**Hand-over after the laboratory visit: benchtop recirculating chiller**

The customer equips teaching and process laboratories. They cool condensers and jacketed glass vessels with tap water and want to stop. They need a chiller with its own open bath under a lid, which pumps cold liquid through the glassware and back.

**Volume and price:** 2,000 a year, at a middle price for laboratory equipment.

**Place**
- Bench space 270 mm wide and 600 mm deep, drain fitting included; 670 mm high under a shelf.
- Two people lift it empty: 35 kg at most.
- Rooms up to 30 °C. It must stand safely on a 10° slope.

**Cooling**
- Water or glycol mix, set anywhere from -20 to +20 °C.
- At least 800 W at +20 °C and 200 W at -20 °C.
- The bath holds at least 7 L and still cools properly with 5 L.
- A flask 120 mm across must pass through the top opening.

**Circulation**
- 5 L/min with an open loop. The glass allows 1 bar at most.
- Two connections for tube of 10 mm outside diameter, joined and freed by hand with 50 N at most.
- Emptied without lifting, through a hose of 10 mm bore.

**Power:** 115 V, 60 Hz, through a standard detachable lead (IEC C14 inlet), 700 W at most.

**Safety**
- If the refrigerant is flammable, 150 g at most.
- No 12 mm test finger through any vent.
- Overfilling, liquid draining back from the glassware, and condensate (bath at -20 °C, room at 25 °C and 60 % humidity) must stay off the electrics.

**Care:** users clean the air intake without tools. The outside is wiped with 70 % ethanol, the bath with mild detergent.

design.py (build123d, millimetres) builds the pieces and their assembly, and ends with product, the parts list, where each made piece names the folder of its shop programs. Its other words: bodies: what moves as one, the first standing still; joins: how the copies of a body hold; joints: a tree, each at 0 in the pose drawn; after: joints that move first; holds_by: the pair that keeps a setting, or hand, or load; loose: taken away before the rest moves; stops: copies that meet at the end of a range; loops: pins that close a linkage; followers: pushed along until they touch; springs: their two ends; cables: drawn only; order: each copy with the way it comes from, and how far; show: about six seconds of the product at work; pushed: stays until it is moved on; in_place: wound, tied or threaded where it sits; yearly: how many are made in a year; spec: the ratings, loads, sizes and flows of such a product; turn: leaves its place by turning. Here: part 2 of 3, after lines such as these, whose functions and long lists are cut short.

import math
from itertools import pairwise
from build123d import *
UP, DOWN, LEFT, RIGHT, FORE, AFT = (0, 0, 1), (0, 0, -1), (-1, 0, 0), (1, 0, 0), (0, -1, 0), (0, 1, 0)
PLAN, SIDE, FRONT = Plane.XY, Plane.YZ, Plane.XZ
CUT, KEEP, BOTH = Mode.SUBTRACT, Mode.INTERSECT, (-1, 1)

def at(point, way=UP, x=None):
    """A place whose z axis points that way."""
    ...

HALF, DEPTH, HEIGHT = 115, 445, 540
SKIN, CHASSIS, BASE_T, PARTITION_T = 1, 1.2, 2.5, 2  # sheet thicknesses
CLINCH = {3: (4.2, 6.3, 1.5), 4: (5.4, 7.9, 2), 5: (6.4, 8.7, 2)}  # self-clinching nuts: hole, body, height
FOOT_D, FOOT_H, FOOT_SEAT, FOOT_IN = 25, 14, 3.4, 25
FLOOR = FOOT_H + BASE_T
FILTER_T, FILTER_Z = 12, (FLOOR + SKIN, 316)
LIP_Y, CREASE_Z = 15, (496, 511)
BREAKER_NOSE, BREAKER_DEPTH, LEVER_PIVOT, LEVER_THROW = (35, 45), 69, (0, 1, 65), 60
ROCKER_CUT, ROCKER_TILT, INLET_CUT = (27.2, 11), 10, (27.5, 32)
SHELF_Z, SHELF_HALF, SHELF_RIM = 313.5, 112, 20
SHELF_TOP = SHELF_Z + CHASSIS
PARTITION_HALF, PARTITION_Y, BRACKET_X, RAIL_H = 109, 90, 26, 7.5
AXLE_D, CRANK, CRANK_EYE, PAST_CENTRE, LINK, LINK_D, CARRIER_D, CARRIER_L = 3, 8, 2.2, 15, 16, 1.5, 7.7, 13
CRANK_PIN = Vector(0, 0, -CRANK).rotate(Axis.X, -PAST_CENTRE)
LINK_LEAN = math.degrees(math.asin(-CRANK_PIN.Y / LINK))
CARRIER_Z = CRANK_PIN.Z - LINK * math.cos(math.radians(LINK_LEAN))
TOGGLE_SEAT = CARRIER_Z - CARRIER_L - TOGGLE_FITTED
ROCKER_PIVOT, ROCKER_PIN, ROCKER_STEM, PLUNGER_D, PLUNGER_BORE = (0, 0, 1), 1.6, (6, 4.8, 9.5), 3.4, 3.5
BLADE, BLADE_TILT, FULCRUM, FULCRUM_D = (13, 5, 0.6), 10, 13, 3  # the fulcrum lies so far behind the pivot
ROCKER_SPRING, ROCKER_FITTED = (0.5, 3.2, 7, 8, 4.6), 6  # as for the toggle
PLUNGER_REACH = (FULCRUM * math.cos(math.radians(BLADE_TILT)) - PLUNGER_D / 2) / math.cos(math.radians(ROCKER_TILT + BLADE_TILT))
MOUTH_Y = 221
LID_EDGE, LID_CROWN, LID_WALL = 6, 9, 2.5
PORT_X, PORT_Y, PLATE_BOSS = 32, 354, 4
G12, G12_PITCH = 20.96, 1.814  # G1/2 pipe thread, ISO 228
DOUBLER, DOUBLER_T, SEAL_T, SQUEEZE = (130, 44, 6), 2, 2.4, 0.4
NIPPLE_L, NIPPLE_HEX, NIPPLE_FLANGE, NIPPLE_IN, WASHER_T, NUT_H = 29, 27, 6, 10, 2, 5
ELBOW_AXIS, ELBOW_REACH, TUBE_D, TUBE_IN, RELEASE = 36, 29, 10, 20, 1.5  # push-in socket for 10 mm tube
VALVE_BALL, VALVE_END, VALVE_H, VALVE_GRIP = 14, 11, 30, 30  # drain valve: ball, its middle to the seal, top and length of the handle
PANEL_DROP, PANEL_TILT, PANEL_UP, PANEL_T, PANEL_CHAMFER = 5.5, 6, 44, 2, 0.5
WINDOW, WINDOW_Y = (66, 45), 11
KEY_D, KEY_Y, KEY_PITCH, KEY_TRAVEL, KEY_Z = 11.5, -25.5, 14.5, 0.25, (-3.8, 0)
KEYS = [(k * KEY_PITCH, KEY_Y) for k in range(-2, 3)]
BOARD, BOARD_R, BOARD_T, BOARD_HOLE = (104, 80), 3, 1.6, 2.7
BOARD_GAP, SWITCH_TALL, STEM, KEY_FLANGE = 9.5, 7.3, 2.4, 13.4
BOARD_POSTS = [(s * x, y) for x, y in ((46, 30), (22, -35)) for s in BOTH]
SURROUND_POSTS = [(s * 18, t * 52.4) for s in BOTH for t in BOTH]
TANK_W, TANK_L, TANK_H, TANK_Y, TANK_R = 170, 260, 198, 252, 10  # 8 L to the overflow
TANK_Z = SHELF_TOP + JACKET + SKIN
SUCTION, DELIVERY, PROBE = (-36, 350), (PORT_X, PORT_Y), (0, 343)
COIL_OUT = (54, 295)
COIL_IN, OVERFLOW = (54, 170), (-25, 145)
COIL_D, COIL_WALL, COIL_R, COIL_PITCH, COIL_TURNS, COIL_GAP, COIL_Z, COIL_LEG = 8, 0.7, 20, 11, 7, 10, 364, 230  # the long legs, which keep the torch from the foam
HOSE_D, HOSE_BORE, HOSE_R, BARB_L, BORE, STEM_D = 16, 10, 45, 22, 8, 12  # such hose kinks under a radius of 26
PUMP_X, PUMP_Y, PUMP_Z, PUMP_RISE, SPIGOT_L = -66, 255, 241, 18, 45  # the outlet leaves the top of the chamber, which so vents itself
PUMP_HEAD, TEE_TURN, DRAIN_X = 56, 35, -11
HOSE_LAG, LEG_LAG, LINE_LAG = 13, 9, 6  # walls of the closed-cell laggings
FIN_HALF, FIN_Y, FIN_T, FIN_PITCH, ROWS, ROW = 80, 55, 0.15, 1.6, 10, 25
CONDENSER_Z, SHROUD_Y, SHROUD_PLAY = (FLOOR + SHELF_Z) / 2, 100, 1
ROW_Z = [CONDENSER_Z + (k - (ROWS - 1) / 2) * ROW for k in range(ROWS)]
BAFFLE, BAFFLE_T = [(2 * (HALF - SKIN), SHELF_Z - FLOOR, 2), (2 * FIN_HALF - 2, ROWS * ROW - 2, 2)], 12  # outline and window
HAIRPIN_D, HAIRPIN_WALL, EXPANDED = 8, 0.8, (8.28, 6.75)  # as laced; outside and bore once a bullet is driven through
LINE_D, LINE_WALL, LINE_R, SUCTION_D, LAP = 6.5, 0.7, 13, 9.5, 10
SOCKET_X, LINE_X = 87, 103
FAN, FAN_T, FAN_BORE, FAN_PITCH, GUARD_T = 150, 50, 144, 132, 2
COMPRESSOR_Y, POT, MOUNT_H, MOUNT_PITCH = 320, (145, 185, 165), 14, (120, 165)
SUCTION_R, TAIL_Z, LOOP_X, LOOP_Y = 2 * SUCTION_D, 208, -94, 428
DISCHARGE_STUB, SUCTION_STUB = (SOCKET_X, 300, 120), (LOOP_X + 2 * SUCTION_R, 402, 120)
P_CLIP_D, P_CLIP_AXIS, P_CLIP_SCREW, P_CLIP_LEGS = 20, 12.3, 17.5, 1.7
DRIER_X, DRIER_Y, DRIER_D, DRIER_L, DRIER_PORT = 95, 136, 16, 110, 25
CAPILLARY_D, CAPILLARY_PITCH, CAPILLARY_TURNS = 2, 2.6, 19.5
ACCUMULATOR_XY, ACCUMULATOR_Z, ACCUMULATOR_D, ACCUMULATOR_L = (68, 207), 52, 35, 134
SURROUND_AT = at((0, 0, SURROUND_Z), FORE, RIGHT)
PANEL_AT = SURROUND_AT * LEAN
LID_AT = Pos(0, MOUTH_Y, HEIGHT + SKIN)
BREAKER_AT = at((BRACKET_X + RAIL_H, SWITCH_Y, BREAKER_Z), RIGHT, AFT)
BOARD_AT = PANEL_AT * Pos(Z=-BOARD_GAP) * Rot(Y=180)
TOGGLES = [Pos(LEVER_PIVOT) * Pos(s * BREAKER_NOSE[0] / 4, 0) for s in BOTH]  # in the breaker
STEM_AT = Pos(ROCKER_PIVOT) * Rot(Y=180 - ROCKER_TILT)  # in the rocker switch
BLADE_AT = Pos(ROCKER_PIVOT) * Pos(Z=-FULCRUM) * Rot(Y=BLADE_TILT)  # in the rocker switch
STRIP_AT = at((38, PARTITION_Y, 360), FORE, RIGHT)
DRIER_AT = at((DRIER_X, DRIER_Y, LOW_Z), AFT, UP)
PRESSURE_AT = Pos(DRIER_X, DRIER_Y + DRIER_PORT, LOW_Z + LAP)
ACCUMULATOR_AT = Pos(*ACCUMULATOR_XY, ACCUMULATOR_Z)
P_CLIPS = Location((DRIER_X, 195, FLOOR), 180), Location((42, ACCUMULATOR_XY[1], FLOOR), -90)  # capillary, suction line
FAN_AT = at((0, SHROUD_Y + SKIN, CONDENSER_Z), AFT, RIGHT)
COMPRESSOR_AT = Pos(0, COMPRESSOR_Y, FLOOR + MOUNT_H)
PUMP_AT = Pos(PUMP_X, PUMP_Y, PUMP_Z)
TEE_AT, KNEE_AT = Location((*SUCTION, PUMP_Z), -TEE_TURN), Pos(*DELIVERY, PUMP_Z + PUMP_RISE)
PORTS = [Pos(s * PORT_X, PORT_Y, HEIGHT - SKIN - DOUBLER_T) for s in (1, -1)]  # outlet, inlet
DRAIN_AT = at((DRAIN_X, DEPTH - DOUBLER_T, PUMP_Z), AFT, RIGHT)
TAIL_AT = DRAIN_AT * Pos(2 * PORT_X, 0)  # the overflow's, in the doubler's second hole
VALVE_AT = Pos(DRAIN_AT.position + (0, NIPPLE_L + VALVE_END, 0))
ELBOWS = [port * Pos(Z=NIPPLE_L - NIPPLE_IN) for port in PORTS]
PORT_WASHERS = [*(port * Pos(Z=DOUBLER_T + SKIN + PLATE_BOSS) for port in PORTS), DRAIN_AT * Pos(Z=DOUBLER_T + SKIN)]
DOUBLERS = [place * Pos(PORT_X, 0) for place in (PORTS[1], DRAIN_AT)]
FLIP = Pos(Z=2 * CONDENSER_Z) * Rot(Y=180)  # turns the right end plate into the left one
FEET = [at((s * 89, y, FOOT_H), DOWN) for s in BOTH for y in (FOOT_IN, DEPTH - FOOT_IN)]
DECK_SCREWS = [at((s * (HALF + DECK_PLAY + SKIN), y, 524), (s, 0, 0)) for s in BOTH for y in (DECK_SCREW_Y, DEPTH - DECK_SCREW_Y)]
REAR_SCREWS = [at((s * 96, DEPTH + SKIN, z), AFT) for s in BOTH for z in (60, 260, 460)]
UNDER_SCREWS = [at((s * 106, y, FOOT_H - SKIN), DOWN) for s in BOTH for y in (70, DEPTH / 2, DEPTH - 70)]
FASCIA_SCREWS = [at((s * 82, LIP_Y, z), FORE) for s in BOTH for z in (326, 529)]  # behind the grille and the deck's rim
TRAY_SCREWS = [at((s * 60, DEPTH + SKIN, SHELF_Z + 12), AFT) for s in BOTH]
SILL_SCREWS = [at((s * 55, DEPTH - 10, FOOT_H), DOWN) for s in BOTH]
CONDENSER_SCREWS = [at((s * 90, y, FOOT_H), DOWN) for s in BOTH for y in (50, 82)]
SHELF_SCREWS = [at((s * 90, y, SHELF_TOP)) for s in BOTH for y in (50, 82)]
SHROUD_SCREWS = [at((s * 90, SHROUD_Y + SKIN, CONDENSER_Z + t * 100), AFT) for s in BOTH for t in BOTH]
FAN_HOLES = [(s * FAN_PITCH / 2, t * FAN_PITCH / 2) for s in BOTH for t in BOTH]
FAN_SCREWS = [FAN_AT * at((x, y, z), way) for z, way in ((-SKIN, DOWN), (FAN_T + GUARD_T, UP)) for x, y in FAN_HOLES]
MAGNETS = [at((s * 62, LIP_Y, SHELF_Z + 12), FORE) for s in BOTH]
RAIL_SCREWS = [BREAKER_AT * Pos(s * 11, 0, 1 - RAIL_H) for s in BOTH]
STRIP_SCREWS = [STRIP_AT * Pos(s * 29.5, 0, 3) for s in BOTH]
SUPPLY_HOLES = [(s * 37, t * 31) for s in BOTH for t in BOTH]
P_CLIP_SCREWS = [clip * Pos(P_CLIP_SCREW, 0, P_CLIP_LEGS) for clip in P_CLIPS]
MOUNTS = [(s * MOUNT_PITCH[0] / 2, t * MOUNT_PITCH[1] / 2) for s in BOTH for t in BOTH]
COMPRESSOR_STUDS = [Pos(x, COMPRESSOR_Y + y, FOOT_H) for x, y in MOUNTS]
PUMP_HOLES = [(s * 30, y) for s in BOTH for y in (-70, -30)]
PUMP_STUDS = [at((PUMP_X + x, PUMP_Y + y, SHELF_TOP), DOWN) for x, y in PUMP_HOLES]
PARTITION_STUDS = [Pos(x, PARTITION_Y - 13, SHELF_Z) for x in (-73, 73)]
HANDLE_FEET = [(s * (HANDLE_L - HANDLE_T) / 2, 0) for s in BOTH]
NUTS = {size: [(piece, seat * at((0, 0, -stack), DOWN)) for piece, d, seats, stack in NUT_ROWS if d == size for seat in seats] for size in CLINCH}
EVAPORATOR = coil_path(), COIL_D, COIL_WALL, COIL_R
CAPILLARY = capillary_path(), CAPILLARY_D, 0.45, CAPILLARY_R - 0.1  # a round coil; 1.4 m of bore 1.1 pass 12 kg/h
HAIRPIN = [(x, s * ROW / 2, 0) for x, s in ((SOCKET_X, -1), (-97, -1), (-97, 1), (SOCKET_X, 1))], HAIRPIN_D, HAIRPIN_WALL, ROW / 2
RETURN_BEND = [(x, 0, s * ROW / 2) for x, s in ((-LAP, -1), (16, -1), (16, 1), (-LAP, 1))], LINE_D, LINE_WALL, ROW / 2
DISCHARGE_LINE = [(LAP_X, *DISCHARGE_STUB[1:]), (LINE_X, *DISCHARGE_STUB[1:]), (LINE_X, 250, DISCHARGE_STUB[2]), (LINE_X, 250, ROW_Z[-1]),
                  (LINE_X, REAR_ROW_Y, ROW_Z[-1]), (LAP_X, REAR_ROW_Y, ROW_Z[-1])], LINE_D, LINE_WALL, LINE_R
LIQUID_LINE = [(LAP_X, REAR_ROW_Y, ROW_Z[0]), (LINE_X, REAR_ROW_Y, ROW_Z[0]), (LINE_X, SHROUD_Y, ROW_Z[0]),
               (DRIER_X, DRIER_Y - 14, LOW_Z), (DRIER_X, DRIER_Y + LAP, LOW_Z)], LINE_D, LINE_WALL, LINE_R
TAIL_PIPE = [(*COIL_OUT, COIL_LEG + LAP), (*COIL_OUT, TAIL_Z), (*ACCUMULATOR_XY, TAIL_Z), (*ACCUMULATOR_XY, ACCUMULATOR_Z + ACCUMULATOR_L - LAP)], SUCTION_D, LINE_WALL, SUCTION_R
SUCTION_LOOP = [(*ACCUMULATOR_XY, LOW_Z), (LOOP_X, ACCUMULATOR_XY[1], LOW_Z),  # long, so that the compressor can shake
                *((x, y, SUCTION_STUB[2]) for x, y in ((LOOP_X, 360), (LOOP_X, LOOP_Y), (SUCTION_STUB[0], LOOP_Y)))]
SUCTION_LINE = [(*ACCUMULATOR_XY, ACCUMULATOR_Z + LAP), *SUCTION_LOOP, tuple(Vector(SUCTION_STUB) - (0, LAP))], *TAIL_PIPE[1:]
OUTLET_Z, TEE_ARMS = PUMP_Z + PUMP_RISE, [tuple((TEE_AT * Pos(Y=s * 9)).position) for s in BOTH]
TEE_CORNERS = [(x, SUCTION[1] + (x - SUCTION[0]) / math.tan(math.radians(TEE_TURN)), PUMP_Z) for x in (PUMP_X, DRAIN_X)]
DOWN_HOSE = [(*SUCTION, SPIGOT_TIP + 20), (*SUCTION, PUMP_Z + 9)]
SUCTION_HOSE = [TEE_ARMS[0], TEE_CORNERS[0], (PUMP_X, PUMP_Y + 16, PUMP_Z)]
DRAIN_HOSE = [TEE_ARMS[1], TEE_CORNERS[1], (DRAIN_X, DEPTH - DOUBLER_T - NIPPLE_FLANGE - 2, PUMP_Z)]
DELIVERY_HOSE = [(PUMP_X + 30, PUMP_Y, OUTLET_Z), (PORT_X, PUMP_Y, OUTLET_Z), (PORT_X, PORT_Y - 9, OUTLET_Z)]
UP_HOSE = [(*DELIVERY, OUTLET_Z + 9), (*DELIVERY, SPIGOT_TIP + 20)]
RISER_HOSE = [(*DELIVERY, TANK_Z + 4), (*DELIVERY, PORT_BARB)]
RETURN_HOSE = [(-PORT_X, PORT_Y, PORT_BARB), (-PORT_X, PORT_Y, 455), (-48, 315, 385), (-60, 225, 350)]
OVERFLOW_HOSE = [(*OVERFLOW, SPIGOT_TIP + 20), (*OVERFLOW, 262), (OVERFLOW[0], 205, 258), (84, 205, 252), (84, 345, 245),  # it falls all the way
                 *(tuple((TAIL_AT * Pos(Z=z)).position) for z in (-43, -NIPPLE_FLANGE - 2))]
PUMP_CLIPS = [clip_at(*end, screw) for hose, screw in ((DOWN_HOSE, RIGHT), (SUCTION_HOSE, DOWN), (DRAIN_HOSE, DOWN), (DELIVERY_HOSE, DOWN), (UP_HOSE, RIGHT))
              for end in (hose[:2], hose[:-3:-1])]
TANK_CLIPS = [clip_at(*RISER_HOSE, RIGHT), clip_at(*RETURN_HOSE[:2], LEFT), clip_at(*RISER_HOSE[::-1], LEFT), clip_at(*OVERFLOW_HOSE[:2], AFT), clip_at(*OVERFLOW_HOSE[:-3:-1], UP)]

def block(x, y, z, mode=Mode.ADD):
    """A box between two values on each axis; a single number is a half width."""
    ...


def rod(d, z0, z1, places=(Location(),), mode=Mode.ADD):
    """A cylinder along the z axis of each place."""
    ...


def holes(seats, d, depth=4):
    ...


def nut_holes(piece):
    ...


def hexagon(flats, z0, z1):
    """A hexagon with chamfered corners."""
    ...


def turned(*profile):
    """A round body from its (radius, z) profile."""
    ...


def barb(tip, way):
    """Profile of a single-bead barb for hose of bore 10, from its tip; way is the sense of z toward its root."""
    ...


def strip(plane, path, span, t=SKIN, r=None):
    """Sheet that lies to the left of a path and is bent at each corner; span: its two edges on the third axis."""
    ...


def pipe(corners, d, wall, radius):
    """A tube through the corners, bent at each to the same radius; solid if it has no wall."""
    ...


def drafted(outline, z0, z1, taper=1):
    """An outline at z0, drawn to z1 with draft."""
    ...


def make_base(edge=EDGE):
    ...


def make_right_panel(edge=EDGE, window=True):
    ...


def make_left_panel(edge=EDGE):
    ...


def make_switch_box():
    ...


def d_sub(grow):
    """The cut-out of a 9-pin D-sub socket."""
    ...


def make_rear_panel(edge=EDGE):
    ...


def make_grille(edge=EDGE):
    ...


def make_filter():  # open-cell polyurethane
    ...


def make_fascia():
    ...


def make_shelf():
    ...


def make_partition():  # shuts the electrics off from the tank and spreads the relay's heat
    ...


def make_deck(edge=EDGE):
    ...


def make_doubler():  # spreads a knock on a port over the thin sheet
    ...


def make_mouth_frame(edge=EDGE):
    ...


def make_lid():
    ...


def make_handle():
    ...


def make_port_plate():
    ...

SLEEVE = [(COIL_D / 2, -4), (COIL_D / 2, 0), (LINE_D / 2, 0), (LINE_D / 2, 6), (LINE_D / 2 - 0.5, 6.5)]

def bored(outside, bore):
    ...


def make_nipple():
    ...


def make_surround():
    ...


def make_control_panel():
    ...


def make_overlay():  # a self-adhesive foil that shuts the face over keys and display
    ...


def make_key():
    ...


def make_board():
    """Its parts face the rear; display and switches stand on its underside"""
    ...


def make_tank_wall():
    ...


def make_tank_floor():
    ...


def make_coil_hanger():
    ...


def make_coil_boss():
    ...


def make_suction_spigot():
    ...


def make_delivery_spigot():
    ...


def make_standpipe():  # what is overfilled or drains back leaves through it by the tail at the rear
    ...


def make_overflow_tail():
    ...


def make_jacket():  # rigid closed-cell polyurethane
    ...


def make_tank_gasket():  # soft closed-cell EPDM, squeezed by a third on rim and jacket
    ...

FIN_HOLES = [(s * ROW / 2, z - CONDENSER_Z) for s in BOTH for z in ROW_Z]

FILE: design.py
FIN_COUNT, FIN_BORE = round(2 * FIN_HALF / FIN_PITCH), HAIRPIN_D + 0.2  # the hairpins are laced in loose, then expanded


def make_fin_pack():
    tubes = [Pos(p) for p in FIN_HOLES]
    with BuildPart() as pack:
        with Locations(*[(0, 0, k * FIN_PITCH) for k in range(FIN_COUNT)]):
            block(ROW, ROWS * ROW / 2, (0, FIN_T))
        rod(FIN_BORE + 2 * FIN_T, 0, 2 * FIN_HALF, tubes)
        rod(FIN_BORE, 0, 2 * FIN_HALF, tubes, CUT)
    return pack.part


def make_end_plate():
    x0, x1, y0, t = FIN_HALF, FIN_HALF + 17, FIN_Y - ROW, CHASSIS
    with BuildPart() as plate:
        add(strip(FRONT, [(x1, SHELF_Z), (x0, SHELF_Z), (x0, FLOOR), (x1, FLOOR)], (y0 + 8, SHROUD_Y - 2 * t - 5), t))
        add(strip(PLAN, [(x1, SHROUD_Y), (x0, SHROUD_Y), (x0, y0)], (FLOOR + 2 * t, SHELF_Z - 2 * t), t))
        nut_holes("End plate-1")
        rod(FIN_BORE, 0, t, [at((x0, FIN_Y + y, CONDENSER_Z + z), RIGHT) for y, z in FIN_HOLES], CUT)
    return plate.part


def make_shroud():  # its flanges cover the fins above and below as far as the baffle, so that the fan draws none of its own hot air
    half = ROWS * ROW / 2 + SHROUD_PLAY + SKIN
    y0, y1, z0, z1 = FIN_Y - ROW, SHROUD_Y + SKIN, CONDENSER_Z - half, CONDENSER_Z + half
    with BuildPart() as shroud:
        add(strip(SIDE, [(y0, z0), (y1, z0), (y1, z1), (y0, z1)], (0.5 - FIN_HALF, FIN_HALF - 0.5)))
        block(FIN_HALF + 17, (SHROUD_Y, y1), (z0 + 10, z1 - 10))
        holes(SHROUD_SCREWS + FAN_SCREWS[:4], 4.5)
        holes([FAN_AT], FAN_BORE)
    return shroud.part


def make_baffle():  # keeps the fan's hot air from coming round to the fins again
    with BuildPart() as baffle:
        with BuildSketch():
            RectangleRounded(*BAFFLE[0])
            RectangleRounded(*BAFFLE[1], mode=CUT)
        extrude(amount=BAFFLE_T)
    return baffle.part


def make_evaporator():
    return pipe(*EVAPORATOR)


def make_hairpin():
    legs = [at((0, s * ROW / 2, 0), RIGHT) for s in BOTH]
    with BuildPart() as hairpin:
        add(pipe(*HAIRPIN))
        for d, mode in zip(EXPANDED, (Mode.ADD, CUT)):
            rod(d, -FIN_HALF - 3, SOCKET_X, legs, mode)
    return hairpin.part


def make_return_bend():
    return pipe(*RETURN_BEND)


def make_discharge_line():
    return pipe(*DISCHARGE_LINE)


def make_liquid_line():
    return pipe(*LIQUID_LINE)


def make_tail_pipe():
    return pipe(*TAIL_PIPE)


def make_suction_line():
    return pipe(*SUCTION_LINE)


def make_capillary():
    return pipe(*CAPILLARY)


def make_capillary_sleeve():
    return bored(SLEEVE, CAPILLARY_D + 0.1)


# ---------------------------------------------------------------- bought units
def make_compressor():
    width, length, height = POT
    stubs = [(COMPRESSOR_AT.inverse() * at(DISCHARGE_STUB, RIGHT), LINE_D), (COMPRESSOR_AT.inverse() * at(SUCTION_STUB, AFT), SUCTION_D)]

    def pot(inset):
        with BuildPart() as shell:
            with BuildSketch(PLAN.offset(1 + inset)):
                SlotOverall(length - 2 * inset, width - 2 * inset, rotation=90)
            extrude(amount=height - 2 * inset)
            fillet(shell.edges().group_by(Axis.Z)[-1], 55 - inset)
            fillet(shell.edges().group_by(Axis.Z)[0], 40 - inset)
        return shell.part

    with BuildPart() as compressor:
        with BuildSketch():
            RectangleRounded(MOUNT_PITCH[0] + 24, MOUNT_PITCH[1] + 24, 12)
        extrude(amount=2.5)
        add(pot(0))
        block(30, (-length / 2 - 24, -70), (45, 100))  # start relay and overload protector
        for x in (-10, 0, 10):
            block((x - 3, x + 3), (-length / 2 - 32, -length / 2), (90, 90.8))  # live, neutral and earth tabs
        rod(LINE_D, 0, 100, [at((0, 20, 100), LEFT)])  # process tube, shut after charging
        for stub, d in stubs:
            rod(d + 2, -40, 0, [stub])
            rod(d + 0.1, -41, 0, [stub], CUT)
        add(pot(3), mode=CUT)
        rod(104, 3, 130)  # motor and pump inside
        rod(11, 0, 2.5, [Pos(p) for p in MOUNTS], CUT)
    return compressor.part


def make_terminal_cover():  # clips over the start relay and grips the leads, which enter from below
    y = -POT[1] / 2
    with BuildPart() as cover:
        block(32, (y - 44, y - 16), (43, 102))
        block(30, (y - 42, y), (45, 100), CUT)
        rod(7, 43, 45, [Pos(0, y - 35)], CUT)
    return cover.part


def make_compressor_grommet():
    return bored([(11, -MOUNT_H), (11, -8), (9, -7), (11, -6), (11, 0), (5.5, 0), (5.5, 2.5), (8, 2.5), (7, 6.5)], 8.4)


def make_grommet_sleeve():
    return bored([(4.2, -MOUNT_H), (4.2, 6.5)], 6.6)


def make_drier():
    r, port = DRIER_D / 2, [at((0, 0, DRIER_PORT), RIGHT)]
    with BuildPart() as drier:
        add(turned((LINE_D / 2 + 0.05, 0), (4.2, 0), (4.2, 12), (r, 20), (r, DRIER_L - 22), (2, DRIER_L - 10), (2, DRIER_L), (CAPILLARY_D / 2 + 0.05, DRIER_L),
                   (CAPILLARY_D / 2 + 0.05, DRIER_L - 11), (r - 0.8, DRIER_L - 23), (r - 0.8, 21), (LINE_D / 2 + 0.05, 13)))
        rod(8.4, r - 1.5, 2 * LAP, port)
        rod(LINE_D + 0.1, 0, 2 * LAP, port, CUT)
    return drier.part


def make_pressure_switch():
    with BuildPart() as switch:
        add(turned((2.5, 0), (LINE_D / 2, 0), (LINE_D / 2, 22), (9.5, 24), (9.5, 52), (3, 52), (3, 57), (0, 57), (0, 22), (2.5, 22)))  # with its reset button
        rod(2.2, 0, 13, [at((0, y, 46), LEFT) for y in (-3, 3)])  # potted leads
    return switch.part


def bottle(inset):
    """The accumulator's shell, less a wall."""
    neck, r, top = SUCTION_D / 2 + 0.85 - inset, ACCUMULATOR_D / 2 - inset, ACCUMULATOR_L
    return turned((0, 0), (neck, 0), (neck, LAP), (r, 24), (r, top - 24), (neck, top - LAP), (neck, top), (0, top))


def make_accumulator():  # keeps the liquid that a cold bath can't boil from the compressor
    return bottle(0) - bottle(0.8)


def make_p_clip():
    eye = [at((0, 0, P_CLIP_AXIS), AFT)]
    with BuildPart() as band:
        rod(2 * P_CLIP_AXIS, -6, 6, eye)
        block((0, P_CLIP_SCREW + 6), 6, (0, P_CLIP_LEGS))
        block((0, P_CLIP_SCREW + 6), 6, (0.8, P_CLIP_LEGS - 0.8), CUT)  # its two legs part here
        rod(P_CLIP_D + 3, -6, 6, eye, CUT)
        rod(5.3, 0, P_CLIP_LEGS, [Pos(P_CLIP_SCREW, 0)], CUT)
    return band.part


def make_p_clip_liner():
    return at((0, -7, P_CLIP_AXIS), AFT) * make_washer(P_CLIP_D - 0.4, P_CLIP_D + 3, 14)


def make_lagging():
    return pipe([(*ACCUMULATOR_XY, ACCUMULATOR_Z), *SUCTION_LOOP, SUCTION_STUB], SUCTION_D + 2 * LINE_LAG, LINE_LAG, SUCTION_R)


def make_tail_lagging():  # from the shelf to the foot of the accumulator
    corners, d, _, radius = TAIL_PIPE
    run = [(*COIL_OUT, SHELF_Z), *corners[1:]]
    with BuildPart() as lagging:
        add(pipe(run, d + 2 * LEG_LAG, 0, radius))
        rod(ACCUMULATOR_D + 2 * LEG_LAG, 0, ACCUMULATOR_L - 6, [ACCUMULATOR_AT])
        add([pipe(run, d, 0, radius), ACCUMULATOR_AT * bottle(0)], mode=CUT)
    return lagging.part


def make_inlet_lagging():  # snug on the leg; its lower end is pinched shut on the capillary
    r, low = COIL_D / 2 - 0.15, COIL_LEG - 30
    return turned((CAPILLARY_D / 2, low), (r + LEG_LAG - 3, low), (r + LEG_LAG, low + 15), (r + LEG_LAG, SHELF_Z), (r, SHELF_Z), (r, low + 15))


def make_hose_lagging():  # slit tube and sheet, glued up in place round hoses and pump head
    d, head = HOSE_D + 2 * HOSE_LAG, [PUMP_AT * at((0, 0, 0), AFT)]
    runs = [tuple(PUMP_AT.position), *TEE_CORNERS, DRAIN_HOSE[-1]], [(PUMP_X, PUMP_Y, OUTLET_Z), DELIVERY_HOSE[1], tuple(KNEE_AT.position)]
    with BuildPart() as lagging:
        add([pipe(run, d, 0, HOSE_R) for run in runs])
        rod(PUMP_HEAD + 2 * HOSE_LAG, -23, 14 + HOSE_LAG, head)
        rod(d + 10, -7, 7, PUMP_CLIPS)
        for fitting in (TEE_AT, KNEE_AT):
            rod(d + 2, -d / 2 - 1, SHELF_Z - fitting.position.Z, [fitting])
        block((SUCTION[0], DELIVERY[0]), (PROBE[1] - 18, PROBE[1] + 18), (SHELF_Z - HOSE_LAG, SHELF_Z))  # shuts the hole under the probe
        add([pipe(run, HOSE_D, 0, HOSE_R) for run in runs], mode=CUT)
        rod(PUMP_HEAD - 3, -23, 14, head, CUT)  # snug, so that no air gets under it
        with Locations(TEE_AT, KNEE_AT):
            block(9, 9, 9, CUT)
            rod(HOSE_D + 0.5, 0, SHELF_Z - PUMP_Z, mode=CUT)
        with Locations(*PUMP_CLIPS):
            block((-9, 16), (-12.5, 9), 5, CUT)
        rod(4, -HOSE_LAG, 0, [Pos(*PROBE, SHELF_Z)], CUT)
        rod(SUCTION_D + 2 * LEG_LAG, COIL_LEG, SHELF_Z, [Pos(COIL_OUT)], CUT)
    return lagging.part


def make_fan_frame():
    with BuildPart() as frame:
        with BuildSketch(PLAN, PLAN.offset(FAN_T - 5)):
            RectangleRounded(FAN, FAN, 8)
        extrude(amount=5)
        rod(FAN - 1, 0, FAN_T)
        rod(FAN_BORE, 0, FAN_T, mode=CUT)
        with PolarLocations(0, 3, 30):
            block((0, FAN_BORE / 2 + 1), 3, (FAN_T - 5, FAN_T))  # struts
        rod(64, FAN_T - 5, FAN_T)
        rod(12, 10, FAN_T)  # bearing tube
        for x in (-3, 3):
            block((x - 1.4, x + 1.4), (2 - FAN / 2, -FAN / 2 - 7), (FAN_T - 3, FAN_T - 2.5))  # tabs
        rod(4, 0, FAN_T, [Pos(p) for p in FAN_HOLES], CUT)  # M4
    return frame.part


def make_fan_rotor():
    with BuildPart() as rotor:
        with PolarLocations(48, 5), Locations(Location((0, 0, 23), (35, 0, 0))):
            Box(48, 50, 2)
        rod(FAN_BORE - 3, 0, FAN_T, mode=KEEP)
        rod(64, 4, FAN_T - 6)
        rod(12.1, 9.9, FAN_T, mode=CUT)
    return rotor.part


def make_fan_guard():  # its wires are drawn square
    eyes = [Pos(p) for p in FAN_HOLES]
    with BuildPart() as guard:
        for r in range(FAN_BORE // 2, 10, -8):
            add(make_washer(2 * (r - GUARD_T), 2 * r, GUARD_T))
        with PolarLocations(0, 4, 45):
            block((0, FAN_PITCH / math.sqrt(2)), GUARD_T / 2, (0, GUARD_T))
        rod(9, 0, GUARD_T, eyes)
        rod(4.5, 0, GUARD_T, eyes, CUT)
    return guard.part


def make_pump():
    along, across, foot = at((0, 0, 0), AFT), at((0, 0, PUMP_RISE), RIGHT), SHELF_Z - PUMP_Z - 6
    with BuildPart() as pump:
        rod(PUMP_HEAD, -14, 14, [along])
        rod(52, -88, -14, [along])  # motor
        block(14, (-75, -25), (20, foot))
        block(38, (-78, -22), (foot, foot + 3))
        for x in (-4, 4):
            block((x - 1.4, x + 1.4), (-95, -88), (15, 15.8))  # tabs
        for place, root in ((along, 14), (across, 28)):
            with Locations(place):
                add(turned((0, root + BARB_L), *barb(root + BARB_L, -1), (5.25, 0), (0, 0)))
            rod(BORE, 0, root + BARB_L, [place], CUT)
        rod(45, -6, 6, [along], CUT)  # impeller chamber
        rod(4.5, foot, foot + 3, [Pos(p) for p in PUMP_HOLES], CUT)
    return pump.part


def make_pump_pad():
    with BuildPart() as pad:
        block(38, (-78, -22), (-3, 0))
        rod(4.5, -3, 0, [Pos(p) for p in PUMP_HOLES], CUT)
    return pad.part


def make_barbed_fitting(*ways):  # tee or elbow
    arms = [at((0, 0, 0), way) for way in ways]
    with BuildPart() as fitting:
        block(7, 7, 7)
        with Locations(*arms):
            add(turned((0, 7 + BARB_L), *barb(7 + BARB_L, -1), (0, 7)))
        block(4.2, 4.2, 4.2, CUT)
        rod(BORE, 0, 7 + BARB_L, arms, CUT)
    return fitting.part


def make_hose(corners, radius=HOSE_R):
    return pipe(corners, HOSE_D, (HOSE_D - HOSE_BORE) / 2, radius)


def make_hose_clip():
    with BuildPart() as clip:
        rod(HOSE_D + 1, -4.5, 4.5)
        worm = at((HOSE_D / 2 + 3.5, 0, 0), FORE)
        rod(8, -7, 7, [worm])
        with Locations(worm):
            add(hexagon(7, 7, 12))
        rod(HOSE_D - 0.5, -4.5, 4.5, mode=CUT)
    return clip.part


def make_strainer():
    with BuildPart() as strainer:
        add(turned((0, -8), (6, -8), (8.2, -5), (8.2, 0), (14, 0), (14, 0.5), (7.8, 0.5), (7.8, -5), (5.8, -7.6), (0, -7.6)))
        with GridLocations(2.4, 2.4, 4, 4):
            block(0.95, 0.95, (-9, -7), CUT)  # woven mesh
    return strainer.part


def make_probe():
    with BuildPart() as probe:
        add(hexagon(10, 1, 5))
        rod(11.5, 0, 1)  # bears on the seal
        add(turned((0, -14), (3, -14), (3, 1), (3, 8), (1.5, 9), (1.5, 39), (0.8, 40), (0, 40)))
        for x in BOTH:
            rod(1, -20, -14, [Pos(x * 1.2, 0)])  # leads
    return probe.part


def make_elbow_stud():
    with BuildPart() as stud:
        add(hexagon(24, 0, 14))
        add(turned((0, 14), (10.5, 14), (10.5, 23.3), (9.8, 24), (0, 24)))
        rod(G12, 0, NIPPLE_IN + SEAL_T - SQUEEZE, mode=CUT)
        rod(BORE, 0, 24, mode=CUT)
        rod(12.05, 18, 24, mode=CUT)
    return stud.part


def make_elbow_body():
    socket = at((0, 0, ELBOW_AXIS), AFT)
    with BuildPart() as body:
        rod(12, 18, 25)
        rod(15, 24, ELBOW_AXIS)
        with Locations(socket):
            Sphere(7.55)
            add(turned((0, 0), (7.45, 0), (7.45, 10), (8.75, 11), (8.75, 21), (8.4, 21), (8.4, 21.6), (8.75, 21.6), (8.75, ELBOW_REACH - 4.5), (0, ELBOW_REACH - 4.5)))
        rod(BORE, 18, ELBOW_AXIS, mode=CUT)
        rod(BORE + 0.5, -4.5, ELBOW_REACH, [socket], CUT)
        rod(TUBE_D + 0.1, ELBOW_REACH - TUBE_IN, ELBOW_REACH, [socket], CUT)
        rod(12.05, ELBOW_REACH - 10 - RELEASE, ELBOW_REACH, [socket], CUT)
    return body.part


def make_elbow_collar():
    with BuildPart() as collar:
        with Locations(at((0, ELBOW_REACH, ELBOW_AXIS), AFT)):
            add(bored([(6, -10), (6, -3), (8.3, -3), (8.3, -0.5), (7.8, 0)], TUBE_D + 0.1))
    return collar.part


def make_lock_nut():
    with BuildPart() as nut:
        add(turned((0, 0), (16.5, 0), (16.5, NUT_H - 0.8), (15.7, NUT_H), (0, NUT_H)))
        block(15, 20, (0, NUT_H), KEEP)  # two spanner flats
        rod(G12, 0, NUT_H, mode=CUT)
    return nut.part

def make_drain_valve():  # G1/2 socket, and a tail for hose of bore 10
    axis, seat = at((0, 0, 0), AFT), -VALVE_END
    with BuildPart() as valve:
        with Locations(axis):
            add(hexagon(25, seat - NIPPLE_IN, -8))
            add(turned((0, -8), (11.5, -8), (11.5, 10), *barb(10 + BARB_L, -1)[::-1], (0, 10 + BARB_L)))
        rod(10, 0, 18.5)  # neck of the stem
        rod(G12, seat - NIPPLE_IN, seat + SEAL_T - SQUEEZE, [axis], CUT)
        rod(BORE, seat, 10 + BARB_L, [axis], CUT)
        Sphere(VALVE_BALL / 2 + 0.05, mode=CUT)
        rod(5.1, 0, VALVE_H, mode=CUT)
    return valve.part


def make_valve_handle():  # with stem and ball; shut, it stands across the pipe
    with BuildPart() as handle:
        with BuildSketch(PLAN.offset(VALVE_H)):
            Circle(5)
            SlotOverall(VALVE_GRIP, 5.5)
        extrude(amount=-11)
        fillet(handle.edges().group_by(Axis.Z)[-1], 0.8)
        rod(5, 0, VALVE_H - 1)
        Sphere(VALVE_BALL / 2)
        rod(BORE, -VALVE_BALL, VALVE_BALL, [at((0, 0, 0), RIGHT)], CUT)
    return handle.part


def make_breaker():  # its contacts and trips are left out
    (w, h), poles = BREAKER_NOSE, [(s * BREAKER_NOSE[0] / 4, 0) for s in BOTH]
    with BuildPart() as breaker:
        block(w / 2, 44, (-5, 50))
        block(w / 2, h / 2, (50, BREAKER_DEPTH))
        rod(15, -w / 2, w / 2, [at(LEVER_PIVOT, RIGHT)])
        block(w, 17.5, (-1, 0), CUT)  # clips on a 35 mm top-hat rail, EN 60715
        block(w, 16.9, (-5, 0), CUT)
        block(w, (-21, -19), (-5, 14), CUT)  # sprung latch
        block(w, (-17.5, -16.5), (0, 14), CUT)
        block(0.15, h / 2, (BREAKER_DEPTH - 0.5, 80), CUT)  # seam between the poles
        with Locations(*poles):
            block(5.3, (-6.5, 8.5), (58, 80), CUT)
            block((-5, 0), (-12, -9), (BREAKER_DEPTH - 1, 80), CUT)  # indicator window
            for s in BOTH:
                block(3.5, (s * 38, s * 44), (18, 26), CUT)  # terminals
                rod(6, 42, 50, [Pos(0, s * 34)], CUT)
        rod(AXLE_D + 0.1, 1 - w / 2, w / 2 - 1, [at(LEVER_PIVOT, RIGHT)], CUT)
        off = CRANK_PIN.rotate(Axis.X, LEVER_THROW)
        with Locations(*TOGGLES):  # the walls of each chamber stop its crank both ways
            block(5.3, (CRANK_PIN.Y - CRANK_EYE, off.Y + CRANK_EYE), (-CRANK - LINK - LINK_D, 0), CUT)
            rod(CARRIER_D + 0.1, TOGGLE_SEAT, CARRIER_Z, mode=CUT)
    return breaker.part


def make_breaker_lever():
    w = BREAKER_NOSE[0]
    with BuildPart() as lever:
        with Locations(Location(LEVER_PIVOT, (-LEVER_THROW / 2, 0, 0))):  # up: on
            block(w / 2 - 0.5, 3.5, (10, 17))
            for s in BOTH:
                rod(12, -5.25, 5.25, [at((s * w / 4, 0, 0), RIGHT)])
                block((s * w / 4 - 5, s * w / 4 + 5), 2.5, (0, 11))
        rod(AXLE_D, 1.2 - w / 2, w / 2 - 1.2, [at(LEVER_PIVOT, RIGHT)])
        add([toggle * Pos(CRANK_PIN) * Rot(X=-PAST_CENTRE) * link_eye(CRANK) for toggle in TOGGLES])  # cranks
    return lever.part


def link_eye(length):
    """An arm along z, with an eye for the toggle link at the origin."""
    across = [at((0, 0, 0), RIGHT)]
    with BuildPart() as arm:
        block(2, CRANK_EYE, (0, length))
        rod(2 * CRANK_EYE, -2, 2, across)
        rod(LINK_D + 0.1, -2, 2, across, CUT)
    return arm.part


def make_breaker_link():  # a staple of wire
    return pipe([(-2, 0, 0), (3.6, 0, 0), (3.6, 0, LINK), (-2, 0, LINK)], LINK_D, 0, LINK_D)


def make_breaker_carrier():  # of the moving contact
    with BuildPart() as carrier:
        rod(CARRIER_D, -CARRIER_L, -3)
        add(link_eye(-CARRIER_L))
    return carrier.part


def make_spring(spring, fitted):
    gauge, d, *_ = spring
    return make_washer(d - 2 * gauge, d, fitted)


def make_rail():
    with BuildPart() as rail:
        block(20, 17.5, (-1, 0))
        block(20, 13.5, (-RAIL_H, 0))
        block(20, 12.5, (1 - RAIL_H, 0), CUT)
        holes([BREAKER_AT.inverse() * seat for seat in RAIL_SCREWS], 4.5)
    return rail.part


def snap_body(cut, depth):
    """The body of a unit that snaps into a cut-out in the 1 mm sheet, with a wedge at each end."""
    x, y = cut[0] / 2, cut[1] / 2
    with BuildPart() as body:
        block(x - 0.15, y - 0.15, (-depth, 0))
        with BuildSketch(FRONT):
            Polygon((x - 0.2, -SKIN), (x + 0.5, -SKIN), (x - 0.2, -8), align=None)
            mirror(about=SIDE)
        extrude(amount=2.5, both=True)
    return body.part


def make_rocker_housing():  # in one with its terminals
    length, width, t = BLADE
    with BuildPart() as housing:
        block(15, 7, (0, 2))
        chamfer(housing.edges().group_by(Axis.Z)[-1], 0.6)
        add(snap_body(ROCKER_CUT, 16))
        block(11.7, 4.3, (-6, 2), CUT)
        for x in (-5, 5):
            block((x - 0.4, x + 0.4), 2.4, (-24, -16))  # tabs
        with Locations(STEM_AT, Rot(Z=180) * STEM_AT):  # ledges stop the rocker both ways
            block((9, 13), 4.3, (2, 7))
        block(length / 2 + 1, width / 2 + 0.15, (-14.5, 0), CUT)  # contact chamber
        rod(ROCKER_PIN, 3.3, 4.3, [at(ROCKER_PIVOT, way) for way in (FORE, AFT)])
        with Locations(BLADE_AT, Rot(Z=180) * BLADE_AT):  # the blade's rest and the fixed contact
            block((length / 2 - 2, length / 2), width / 2, (-t - 1.5, -t))
        with Locations(BLADE_AT.position):  # the common terminal cradles the blade
            block(FULCRUM_D / 2, width / 2, (-3, -t - 0.4))
            rod(FULCRUM_D, -width / 2, width / 2, [at((0, 0, 0), AFT)], CUT)
    return housing.part


def make_rocker():
    with BuildPart() as rocker:
        with BuildSketch(FRONT), Locations(Location((0, 1), ROCKER_TILT)):  # off: its rear end pressed
            Circle(11.5)
            Polygon((-12, -2), (12, -2), (12, 3.6), (0, 1.5), (-12, 3.6), align=None, mode=KEEP)
        extrude(amount=4.25, both=True)
        rod(ROCKER_PIN + 0.1, 3.2, 4.25, [at(ROCKER_PIVOT, way) for way in (FORE, AFT)], CUT)
        with Locations(STEM_AT):  # the stem holds spring and plunger
            block(ROCKER_STEM[0] / 2, ROCKER_STEM[1] / 2, (0, ROCKER_STEM[2]))
            rod(PLUNGER_BORE, 0, ROCKER_STEM[2], mode=CUT)
    return rocker.part


def make_rocker_plunger():
    with BuildPart() as plunger:
        rod(PLUNGER_D, ROCKER_FITTED, PLUNGER_REACH)
        with Locations((0, 0, PLUNGER_REACH)):
            Sphere(PLUNGER_D / 2)
    return plunger.part


def make_rocker_blade():
    length, width, t = BLADE
    ear = (BLADE_AT.inverse() * STEM_AT * Pos(-ROCKER_STEM[0] / 2 - 0.05, 0, ROCKER_STEM[2])).position
    with BuildPart() as blade:
        rod(FULCRUM_D, -width / 2, width / 2, [at((0, 0, 0), AFT)])  # the bead that it rocks on
        split(bisect_by=PLAN, keep=Keep.BOTTOM)
        block(length / 2, width / 2, (-t, 0))
        for s in BOTH:  # by these ears the stem forces a stuck contact open
            block((s * ear.X, s * (ear.X + t)), width / 2, (0, ear.Z + 0.5))
    return blade.part


def make_blanking_cap():
    with BuildPart() as cap:
        add(drafted(d_sub(0.6), 0, 1.5, 0))
        add(drafted(d_sub(-0.1), 0, -SKIN, 0))
        add(drafted(d_sub(0.4), -SKIN, -4, 12))  # its bead snaps behind the sheet
        add(drafted(d_sub(-1.2), 0, -4, 0), mode=CUT)
    return cap.part


def make_inlet():  # IEC 60320 C14
    with BuildPart() as inlet:
        block(15.5, 18, (0, 3))
        add(snap_body(INLET_CUT, 22))
        with BuildSketch(PLAN.offset(3)), Locations((0, 5)):
            Polygon((-12.2, -8.2), (12.2, -8.2), (12.2, 3), (7, 8.2), (-7, 8.2), (-12.2, 3), align=None)
        extrude(amount=-17, mode=CUT)
        block(11, (-14, -6), (3, 4))  # fuse drawer
        for x, y, tip in ((-7, 3, -2), (7, 3, -2), (0, 7, 1)):
            block((x - 1, x + 1), (y - 2, y + 2), (-29, tip))
    return inlet.part


SUPPLY_ENDS = [(41, -33 + 9.5 * k, 19.5) for k in range(5)]  # live, neutral, earth, minus, plus
STRIP_POLES = [12 * k - 18 for k in range(4)]  # switched live, spare, neutral, live
RELAY_ENDS = [(s * 24.3, t * 12.7, 17) for s in BOTH for t in BOTH]  # mains, mains, control, control


def make_supply():
    with BuildPart() as supply:
        block((-49.5, 32.5), 41, (0, 30))
        block(49.5, 41, (0, 1.5))
        block((32.5, 47.5), (-38.5, 10.5), (0, 17))
        rod(6.6, -2.5, 0, [Pos(p) for p in SUPPLY_ENDS])
        with Locations((-8.5, 0, 30)), GridLocations(12, 12, 5, 5):
            Cylinder(3.5, 2, mode=CUT)
        rod(3, 0, 2.6, [Pos(p) for p in SUPPLY_HOLES], CUT)
    return supply.part


def make_relay():
    with BuildPart() as relay:
        block(30, 22.5, (0, 23))
        for s in BOTH:
            block((s * 18.5, s * 30), 5, (3, 23), CUT)
            block((s * 18.5, s * 30), 22.5, (14, 23), CUT)
        rod(7, -3, 0, [Pos(p) for p in RELAY_ENDS])
        rod(4.5, 0, 3, [Pos(s * 23.8, 0) for s in BOTH], CUT)
    return relay.part


def make_terminal_strip():  # its screws hold it by the ears, outside the end barriers
    with BuildPart() as terminals:
        block(34, 15, (0, 3))
        block(24, 15, (0, 8))
        with GridLocations(12, 1, 5, 1):
            block(0.75, 15, (0, 17))  # barriers
        rod(7, 8, 11, [Pos(x, s * 6.5) for x in STRIP_POLES for s in BOTH])
        holes([STRIP_AT.inverse() * seat for seat in STRIP_SCREWS], 4.5)
    return terminals.part


def make_cutout():
    along = [at((0, 0, 0), AFT)]
    with BuildPart() as cutout:
        rod(16, 2, 14)
        rod(LINE_D + 1, -6, 6, along)  # spring clip
        rod(LINE_D, -8, 8, along, CUT)
        block(LINE_D / 2 - 0.4, 6, (-LINE_D, 0), CUT)
        rod(2.2, 14, 18, [Pos(0, y) for y in (-4, 4)])  # potted leads
    return cutout.part


def make_display():
    with BuildPart() as display:
        block(WINDOW[0] / 2 + 3, WINDOW[1] / 2 + 3, (-BOARD_GAP, -PANEL_T - 0.3))
        block(WINDOW[0] / 2 - 0.8, WINDOW[1] / 2 - 0.8, (-PANEL_T - 0.3, -0.3))  # its glass stands in the window
    return display.part


def make_switch_body():
    with BuildPart() as body:
        block(3, 3, (0, 3.5))
        rod(3.6, 2.7 - KEY_TRAVEL, 3.5, mode=CUT)
    return body.part


def make_switch_button():
    with BuildPart() as button:
        rod(3.5, 2.7, 4.3)
        block(STEM / 2, STEM / 2, (4.3, SWITCH_TALL))
    return button.part


def make_foot():
    with BuildPart() as foot:
        add(turned((2.65, 0), (FOOT_D / 2, 0), (FOOT_D / 2 - 2, FOOT_H), (5.5, FOOT_H), (5.5, FOOT_SEAT), (2.65, FOOT_SEAT)))
        fillet(foot.edges().group_by(Axis.Z)[-1].sort_by(SortBy.LENGTH)[-1], 1.5)
    return foot.part


def make_magnet():
    return turned((0, -7), (2, -7), (2, 0), (4, 0), (4, LIP_Y - SKIN), (0, LIP_Y - SKIN))


def make_grommet(t):
    return bored([(13, -2), (13, 0), (10, 0), (10, t), (13, t), (13, t + 2)], 15)


def make_earth_tag():
    with BuildPart() as tag:
        rod(8, 0, 0.8)
        block((0, 10), 2, (0, 0.8))
        rod(4.5, 8, 18, [at((0, 0, 2.25), RIGHT)])
        rod(4.3, 0, 1, mode=CUT)
    return tag.part


def make_earth_tab():
    with BuildPart() as tab:
        block(4, 4, (0, 0.8))
        block(3.15, 0.4, (0, 10))
    return tab.part


def make_cable_clip():
    eye = [at((0, 0, 8), AFT)]
    with BuildPart() as clip:
        block(7, 7, (0, 3))
        rod(12, -2.5, 2.5, eye)
        rod(9, -3, 3, eye, CUT)
    return clip.part


def make_screw(d, length):
    """A pan head screw with a cross recess."""
    head, high = {2.2: (4.2, 1.8), 3: (5.6, 2.4), 4: (8, 3.1), 5: (9.5, 3.7)}[d]
    with BuildPart() as screw:
        rod(head, 0, high)
        fillet(screw.edges().group_by(Axis.Z)[-1], 0.55 * high)
        rod(d, -length, 0)
        with PolarLocations(0, 2, angular_range=180):
            block(0.26 * head, 0.06 * head, (0.4 * high, high), CUT)
    return screw.part


def make_nut(d):
    flats, high = {4: (7, 3.2), 6: (10, 5.2)}[d]
    with BuildPart() as nut:
        add(hexagon(flats, 0, high))
        rod(d, 0, high, mode=CUT)
    return nut.part


def make_nylon_insert_nut(d):
    collar, z0, z1 = {4: (6.6, 3.2, 5), 6: (9.4, 5.2, 7)}[d]
    return make_nut(d) + bored([(collar / 2, z0), (0.43 * collar, z1)], d)


def make_clinch_nut(d):
    shank, body, high = CLINCH[d]
    return bored([(shank / 2, -0.9), (shank / 2, 0), (body / 2, 0), (body / 2, high)], d)


def make_washer(bore, d, t):
    return bored([(d / 2, 0), (d / 2, t)], bore)


def make_stud(d, length):  # self-clinching; its flush head is left off
    return turned((0, 0), (d / 2, 0), (d / 2, length), (0, length))


if __name__ == "__main__":
    tank, tank_wall, hanger, end_plate = Pos(0, TANK_Y, TANK_Z), make_tank_wall(), make_coil_hanger(), make_end_plate()
    hanger_z = COIL_Z - COIL_D / 2  # under the lowest turn, which climbs over the front hanger
    hairpin, return_bend, nipple, boss, key = make_hairpin(), make_return_bend(), make_nipple(), make_coil_boss(), make_key()
    m4, long_m4, tapping, nut4, stud4, clip = make_screw(4, 6), make_screw(4, 8), make_screw(2.2, 6.5), make_nylon_insert_nut(4), make_stud(4, 10), make_hose_clip()
    switches = [PANEL_AT * Pos(x, y, -BOARD_GAP) for x, y in KEYS]
    mounts = [COMPRESSOR_AT * Pos(p) for p in MOUNTS]
    assembly = Compound(children=[
        make_base(),  # Base-1
        *[place * make_foot() for place in FEET],  # Foot
        *[place * Pos(Z=FOOT_SEAT) * make_screw(5, 8) for place in FEET],  # Foot screw
        make_right_panel(),  # Right panel-1
        make_left_panel(),  # Left panel-1
        make_switch_box(),  # Switch box-1
        make_rear_panel(),  # Rear panel-1
        make_fascia(),  # Fascia-1
        make_grille(),  # Grille-1
        at((0, SKIN, sum(FILTER_Z) / 2), AFT, RIGHT) * make_filter(),  # Filter-1
        *[place * make_magnet() for place in MAGNETS],  # Grille magnet
        make_shelf(),  # Shelf-1
        make_partition(),  # Partition-1
        *[place * m4 for place in UNDER_SCREWS + SILL_SCREWS],  # Base screw
        *[place * m4 for place in REAR_SCREWS + TRAY_SCREWS],  # Rear screw
        *[place * m4 for place in FASCIA_SCREWS],  # Fascia screw
        *[place * m4 for place in SHELF_SCREWS],  # Shelf screw
        *[place * make_clinch_nut(3) for _, place in NUTS[3]],  # Clinch nut M3
        *[place * make_clinch_nut(4) for _, place in NUTS[4]],  # Clinch nut M4
        *[place * make_clinch_nut(5) for _, place in NUTS[5]],  # Clinch nut M5
        make_deck(),  # Deck-1
        *[place * make_doubler() for place in DOUBLERS],  # Doubler
        *[place * make_screw(3, 5) for place in DECK_SCREWS],  # Deck screw
        Pos(0, MOUTH_Y, HEIGHT) * make_mouth_frame(),  # Mouth frame-1
        LID_AT * make_lid(),  # Lid-1
        LID_AT * Pos(Z=LID_CROWN) * make_handle(),  # Handle-1
        *[LID_AT * at((x, y, LID_CROWN - LID_WALL), DOWN) * make_screw(2.2, 9.5) for x, y in HANDLE_FEET],  # Handle screw
        Pos(0, PORT_Y, HEIGHT) * make_port_plate(),  # Port plate-1
        *[place * nipple for place in (*PORTS, DRAIN_AT)],  # Nipple
        *[place * make_washer(21.2, 32, WASHER_T) for place in PORT_WASHERS],  # Port washer
        *[place * Pos(Z=WASHER_T) * make_lock_nut() for place in PORT_WASHERS],  # Lock nut
        *[place * make_elbow_stud() for place in ELBOWS],  # Elbow stud
        *[place * make_elbow_body() for place in ELBOWS],  # Elbow body
        *[place * make_elbow_collar() for place in ELBOWS],  # Elbow collar
        *[place * Pos(Z=NIPPLE_IN - SQUEEZE) * make_washer(BORE + 1, G12, SEAL_T) for place in ELBOWS],  # Elbow seal
        VALVE_AT * make_drain_valve(),  # Drain valve-1
        VALVE_AT * make_valve_handle(),  # Valve handle-1
        DRAIN_AT * Pos(Z=NIPPLE_L - SQUEEZE) * make_washer(BORE + 1, G12, SEAL_T),  # Valve seal-1
        SURROUND_AT * make_surround(),  # Surround-1
        *[SURROUND_AT * at((x, y, -SKIN), DOWN) * tapping for x, y in SURROUND_POSTS],  # Surround screw
        PANEL_AT * make_control_panel(),  # Control panel-1
        PANEL_AT * make_overlay(),  # Overlay-1
        BOARD_AT * make_board(),  # Board-1
        *[PANEL_AT * at((x, y, -BOARD_GAP - BOARD_T), DOWN) * tapping for x, y in BOARD_POSTS],  # Board screw
        PANEL_AT * Pos(0, WINDOW_Y) * make_display(),  # Display-1
        *[place * make_switch_body() for place in switches],  # Key switch
        *[place * make_switch_button() for place in switches],  # Key switch button
        *[PANEL_AT * Pos(p) * key for p in KEYS],  # Key
        *[tank * Rot(Z=turn) * tank_wall for turn in (0, 180)],  # Tank wall
        tank * make_tank_floor(),  # Tank floor-1
        *[Pos(0, TANK_Y, hanger_z + rise * COIL_PITCH) * Rot(Z=turn) * Pos(0, TANK_L / 2) * hanger for turn, rise in ((0, 0), (180, 0.45))],  # Coil hanger
        *[Pos(*p, TANK_Z) * boss for p in (COIL_IN, COIL_OUT)],  # Coil boss
        Pos(*SUCTION, TANK_Z) * make_suction_spigot(),  # Suction spigot-1
        Pos(*DELIVERY, TANK_Z) * make_delivery_spigot(),  # Delivery spigot-1
        Pos(*OVERFLOW, TANK_Z) * make_standpipe(),  # Standpipe-1
        TAIL_AT * make_overflow_tail(),  # Overflow tail-1
        Pos(*SUCTION, TANK_Z) * make_strainer(),  # Strainer-1
        Pos(*PROBE, TANK_Z) * make_washer(8.25, 11, 1),  # Probe seal ring-1
        Pos(*PROBE, TANK_Z - 0.15) * make_washer(6.7, 8.25, 1.3),  # Probe seal lip-1
        Pos(*PROBE, TANK_Z + 1) * make_probe(),  # Probe-1
        at((*PROBE, TANK_Z - SKIN), DOWN) * make_nylon_insert_nut(6),  # Probe nut-1
        Pos(0, TANK_Y, SHELF_TOP) * make_jacket(),  # Jacket-1
        Pos(0, TANK_Y, HEIGHT - SKIN) * make_tank_gasket(),  # Tank gasket-1
        PUMP_AT * make_pump(),  # Pump-1
        Pos(PUMP_X, PUMP_Y, SHELF_Z) * make_pump_pad(),  # Pump pad-1
        *[place * make_stud(4, 15) for place in PUMP_STUDS],  # Pump stud
        *[place * Pos(Z=CHASSIS + 6) * nut4 for place in PUMP_STUDS],  # Pump nut
        TEE_AT * make_barbed_fitting(FORE, AFT, UP),  # Tee-1
        KNEE_AT * make_barbed_fitting(FORE, UP),  # Hose elbow-1
        make_hose(DOWN_HOSE),  # Down hose-1
        make_hose(SUCTION_HOSE),  # Suction hose-1
        make_hose(DRAIN_HOSE),  # Drain hose-1
        make_hose(DELIVERY_HOSE),  # Delivery hose-1
        make_hose(UP_HOSE),  # Up hose-1
        make_hose(RISER_HOSE),  # Riser hose-1
        make_hose(RETURN_HOSE, 90),  # Return hose-1
        make_hose(OVERFLOW_HOSE, 30),  # Overflow hose-1
        *[place * clip for place in PUMP_CLIPS + TANK_CLIPS],  # Hose clip
        make_hose_lagging(),  # Hose lagging-1
        make_evaporator(),  # Evaporator-1
        at((-FIN_HALF, FIN_Y, CONDENSER_Z), RIGHT, AFT) * make_fin_pack(),  # Fin pack-1
        *[place * end_plate for place in (Location(), FLIP)],  # End plate
        *[Pos(0, FIN_Y, z) * hairpin for z in ROW_Z],  # Hairpin
        *[Pos(SOCKET_X, FIN_Y - (-1) ** k * ROW / 2, z + ROW / 2) * return_bend for k, z in enumerate(ROW_Z[:-1])],  # Return bend
        *[place * m4 for place in CONDENSER_SCREWS],  # Condenser screw
        at((0, FIN_Y - ROW, CONDENSER_Z), FORE, RIGHT) * make_baffle(),  # Baffle-1
        make_shroud(),  # Shroud-1
        *[place * m4 for place in SHROUD_SCREWS],  # Shroud screw
        FAN_AT * make_fan_frame(),  # Fan frame-1
        FAN_AT * make_fan_rotor(),  # Fan rotor-1
        FAN_AT * Pos(Z=FAN_T) * make_fan_guard(),  # Fan guard-1
        *[place * long_m4 for place in FAN_SCREWS],  # Fan screw
        COMPRESSOR_AT * make_compressor(),  # Compressor-1
        COMPRESSOR_AT * make_terminal_cover(),  # Terminal cover-1
        *[place * make_compressor_grommet() for place in mounts],  # Compressor grommet
        *[place * make_grommet_sleeve() for place in mounts],  # Grommet sleeve
        *[place * make_stud(6, 35) for place in COMPRESSOR_STUDS],  # Compressor stud
        *[place * Pos(Z=6.5) * make_washer(6.4, 18, 1.6) for place in mounts],  # Compressor washer
        *[place * Pos(Z=8.1) * make_nylon_insert_nut(6) for place in mounts],  # Compressor nut
        make_discharge_line(),  # Discharge line-1
        make_liquid_line(),  # Liquid line-1
        DRIER_AT * make_drier(),  # Drier-1
        PRESSURE_AT * make_pressure_switch(),  # Pressure switch-1
        make_capillary(),  # Capillary-1
        Pos(*COIL_IN, COIL_LEG) * make_capillary_sleeve(),  # Capillary sleeve-1
        make_tail_pipe(),  # Tail pipe-1
        ACCUMULATOR_AT * make_accumulator(),  # Accumulator-1
        make_suction_line(),  # Suction line-1
        make_lagging(),  # Lagging-1
        make_tail_lagging(),  # Tail lagging-1
        Pos(COIL_IN) * make_inlet_lagging(),  # Inlet lagging-1
        *[place * make_p_clip() for place in P_CLIPS],  # P-clip
        *[place * make_p_clip_liner() for place in P_CLIPS],  # P-clip liner
        *[place * make_screw(5, 8) for place in P_CLIP_SCREWS],  # P-clip screw
        *[place * stud4 for place in PARTITION_STUDS],  # Partition stud
        *[place * Pos(Z=CHASSIS + PARTITION_T) * nut4 for place in PARTITION_STUDS],  # Partition nut
        BREAKER_AT * make_rail(),  # Breaker rail-1
        *[place * m4 for place in RAIL_SCREWS],  # Rail screw
        BREAKER_AT * make_breaker(),  # Breaker-1
        BREAKER_AT * make_breaker_lever(),  # Breaker lever-1
        *[BREAKER_AT * toggle * Pos(Z=CARRIER_Z) * Rot(X=LINK_LEAN) * make_breaker_link() for toggle in TOGGLES],  # Breaker link
        *[BREAKER_AT * toggle * Pos(Z=CARRIER_Z) * make_breaker_carrier() for toggle in TOGGLES],  # Breaker carrier
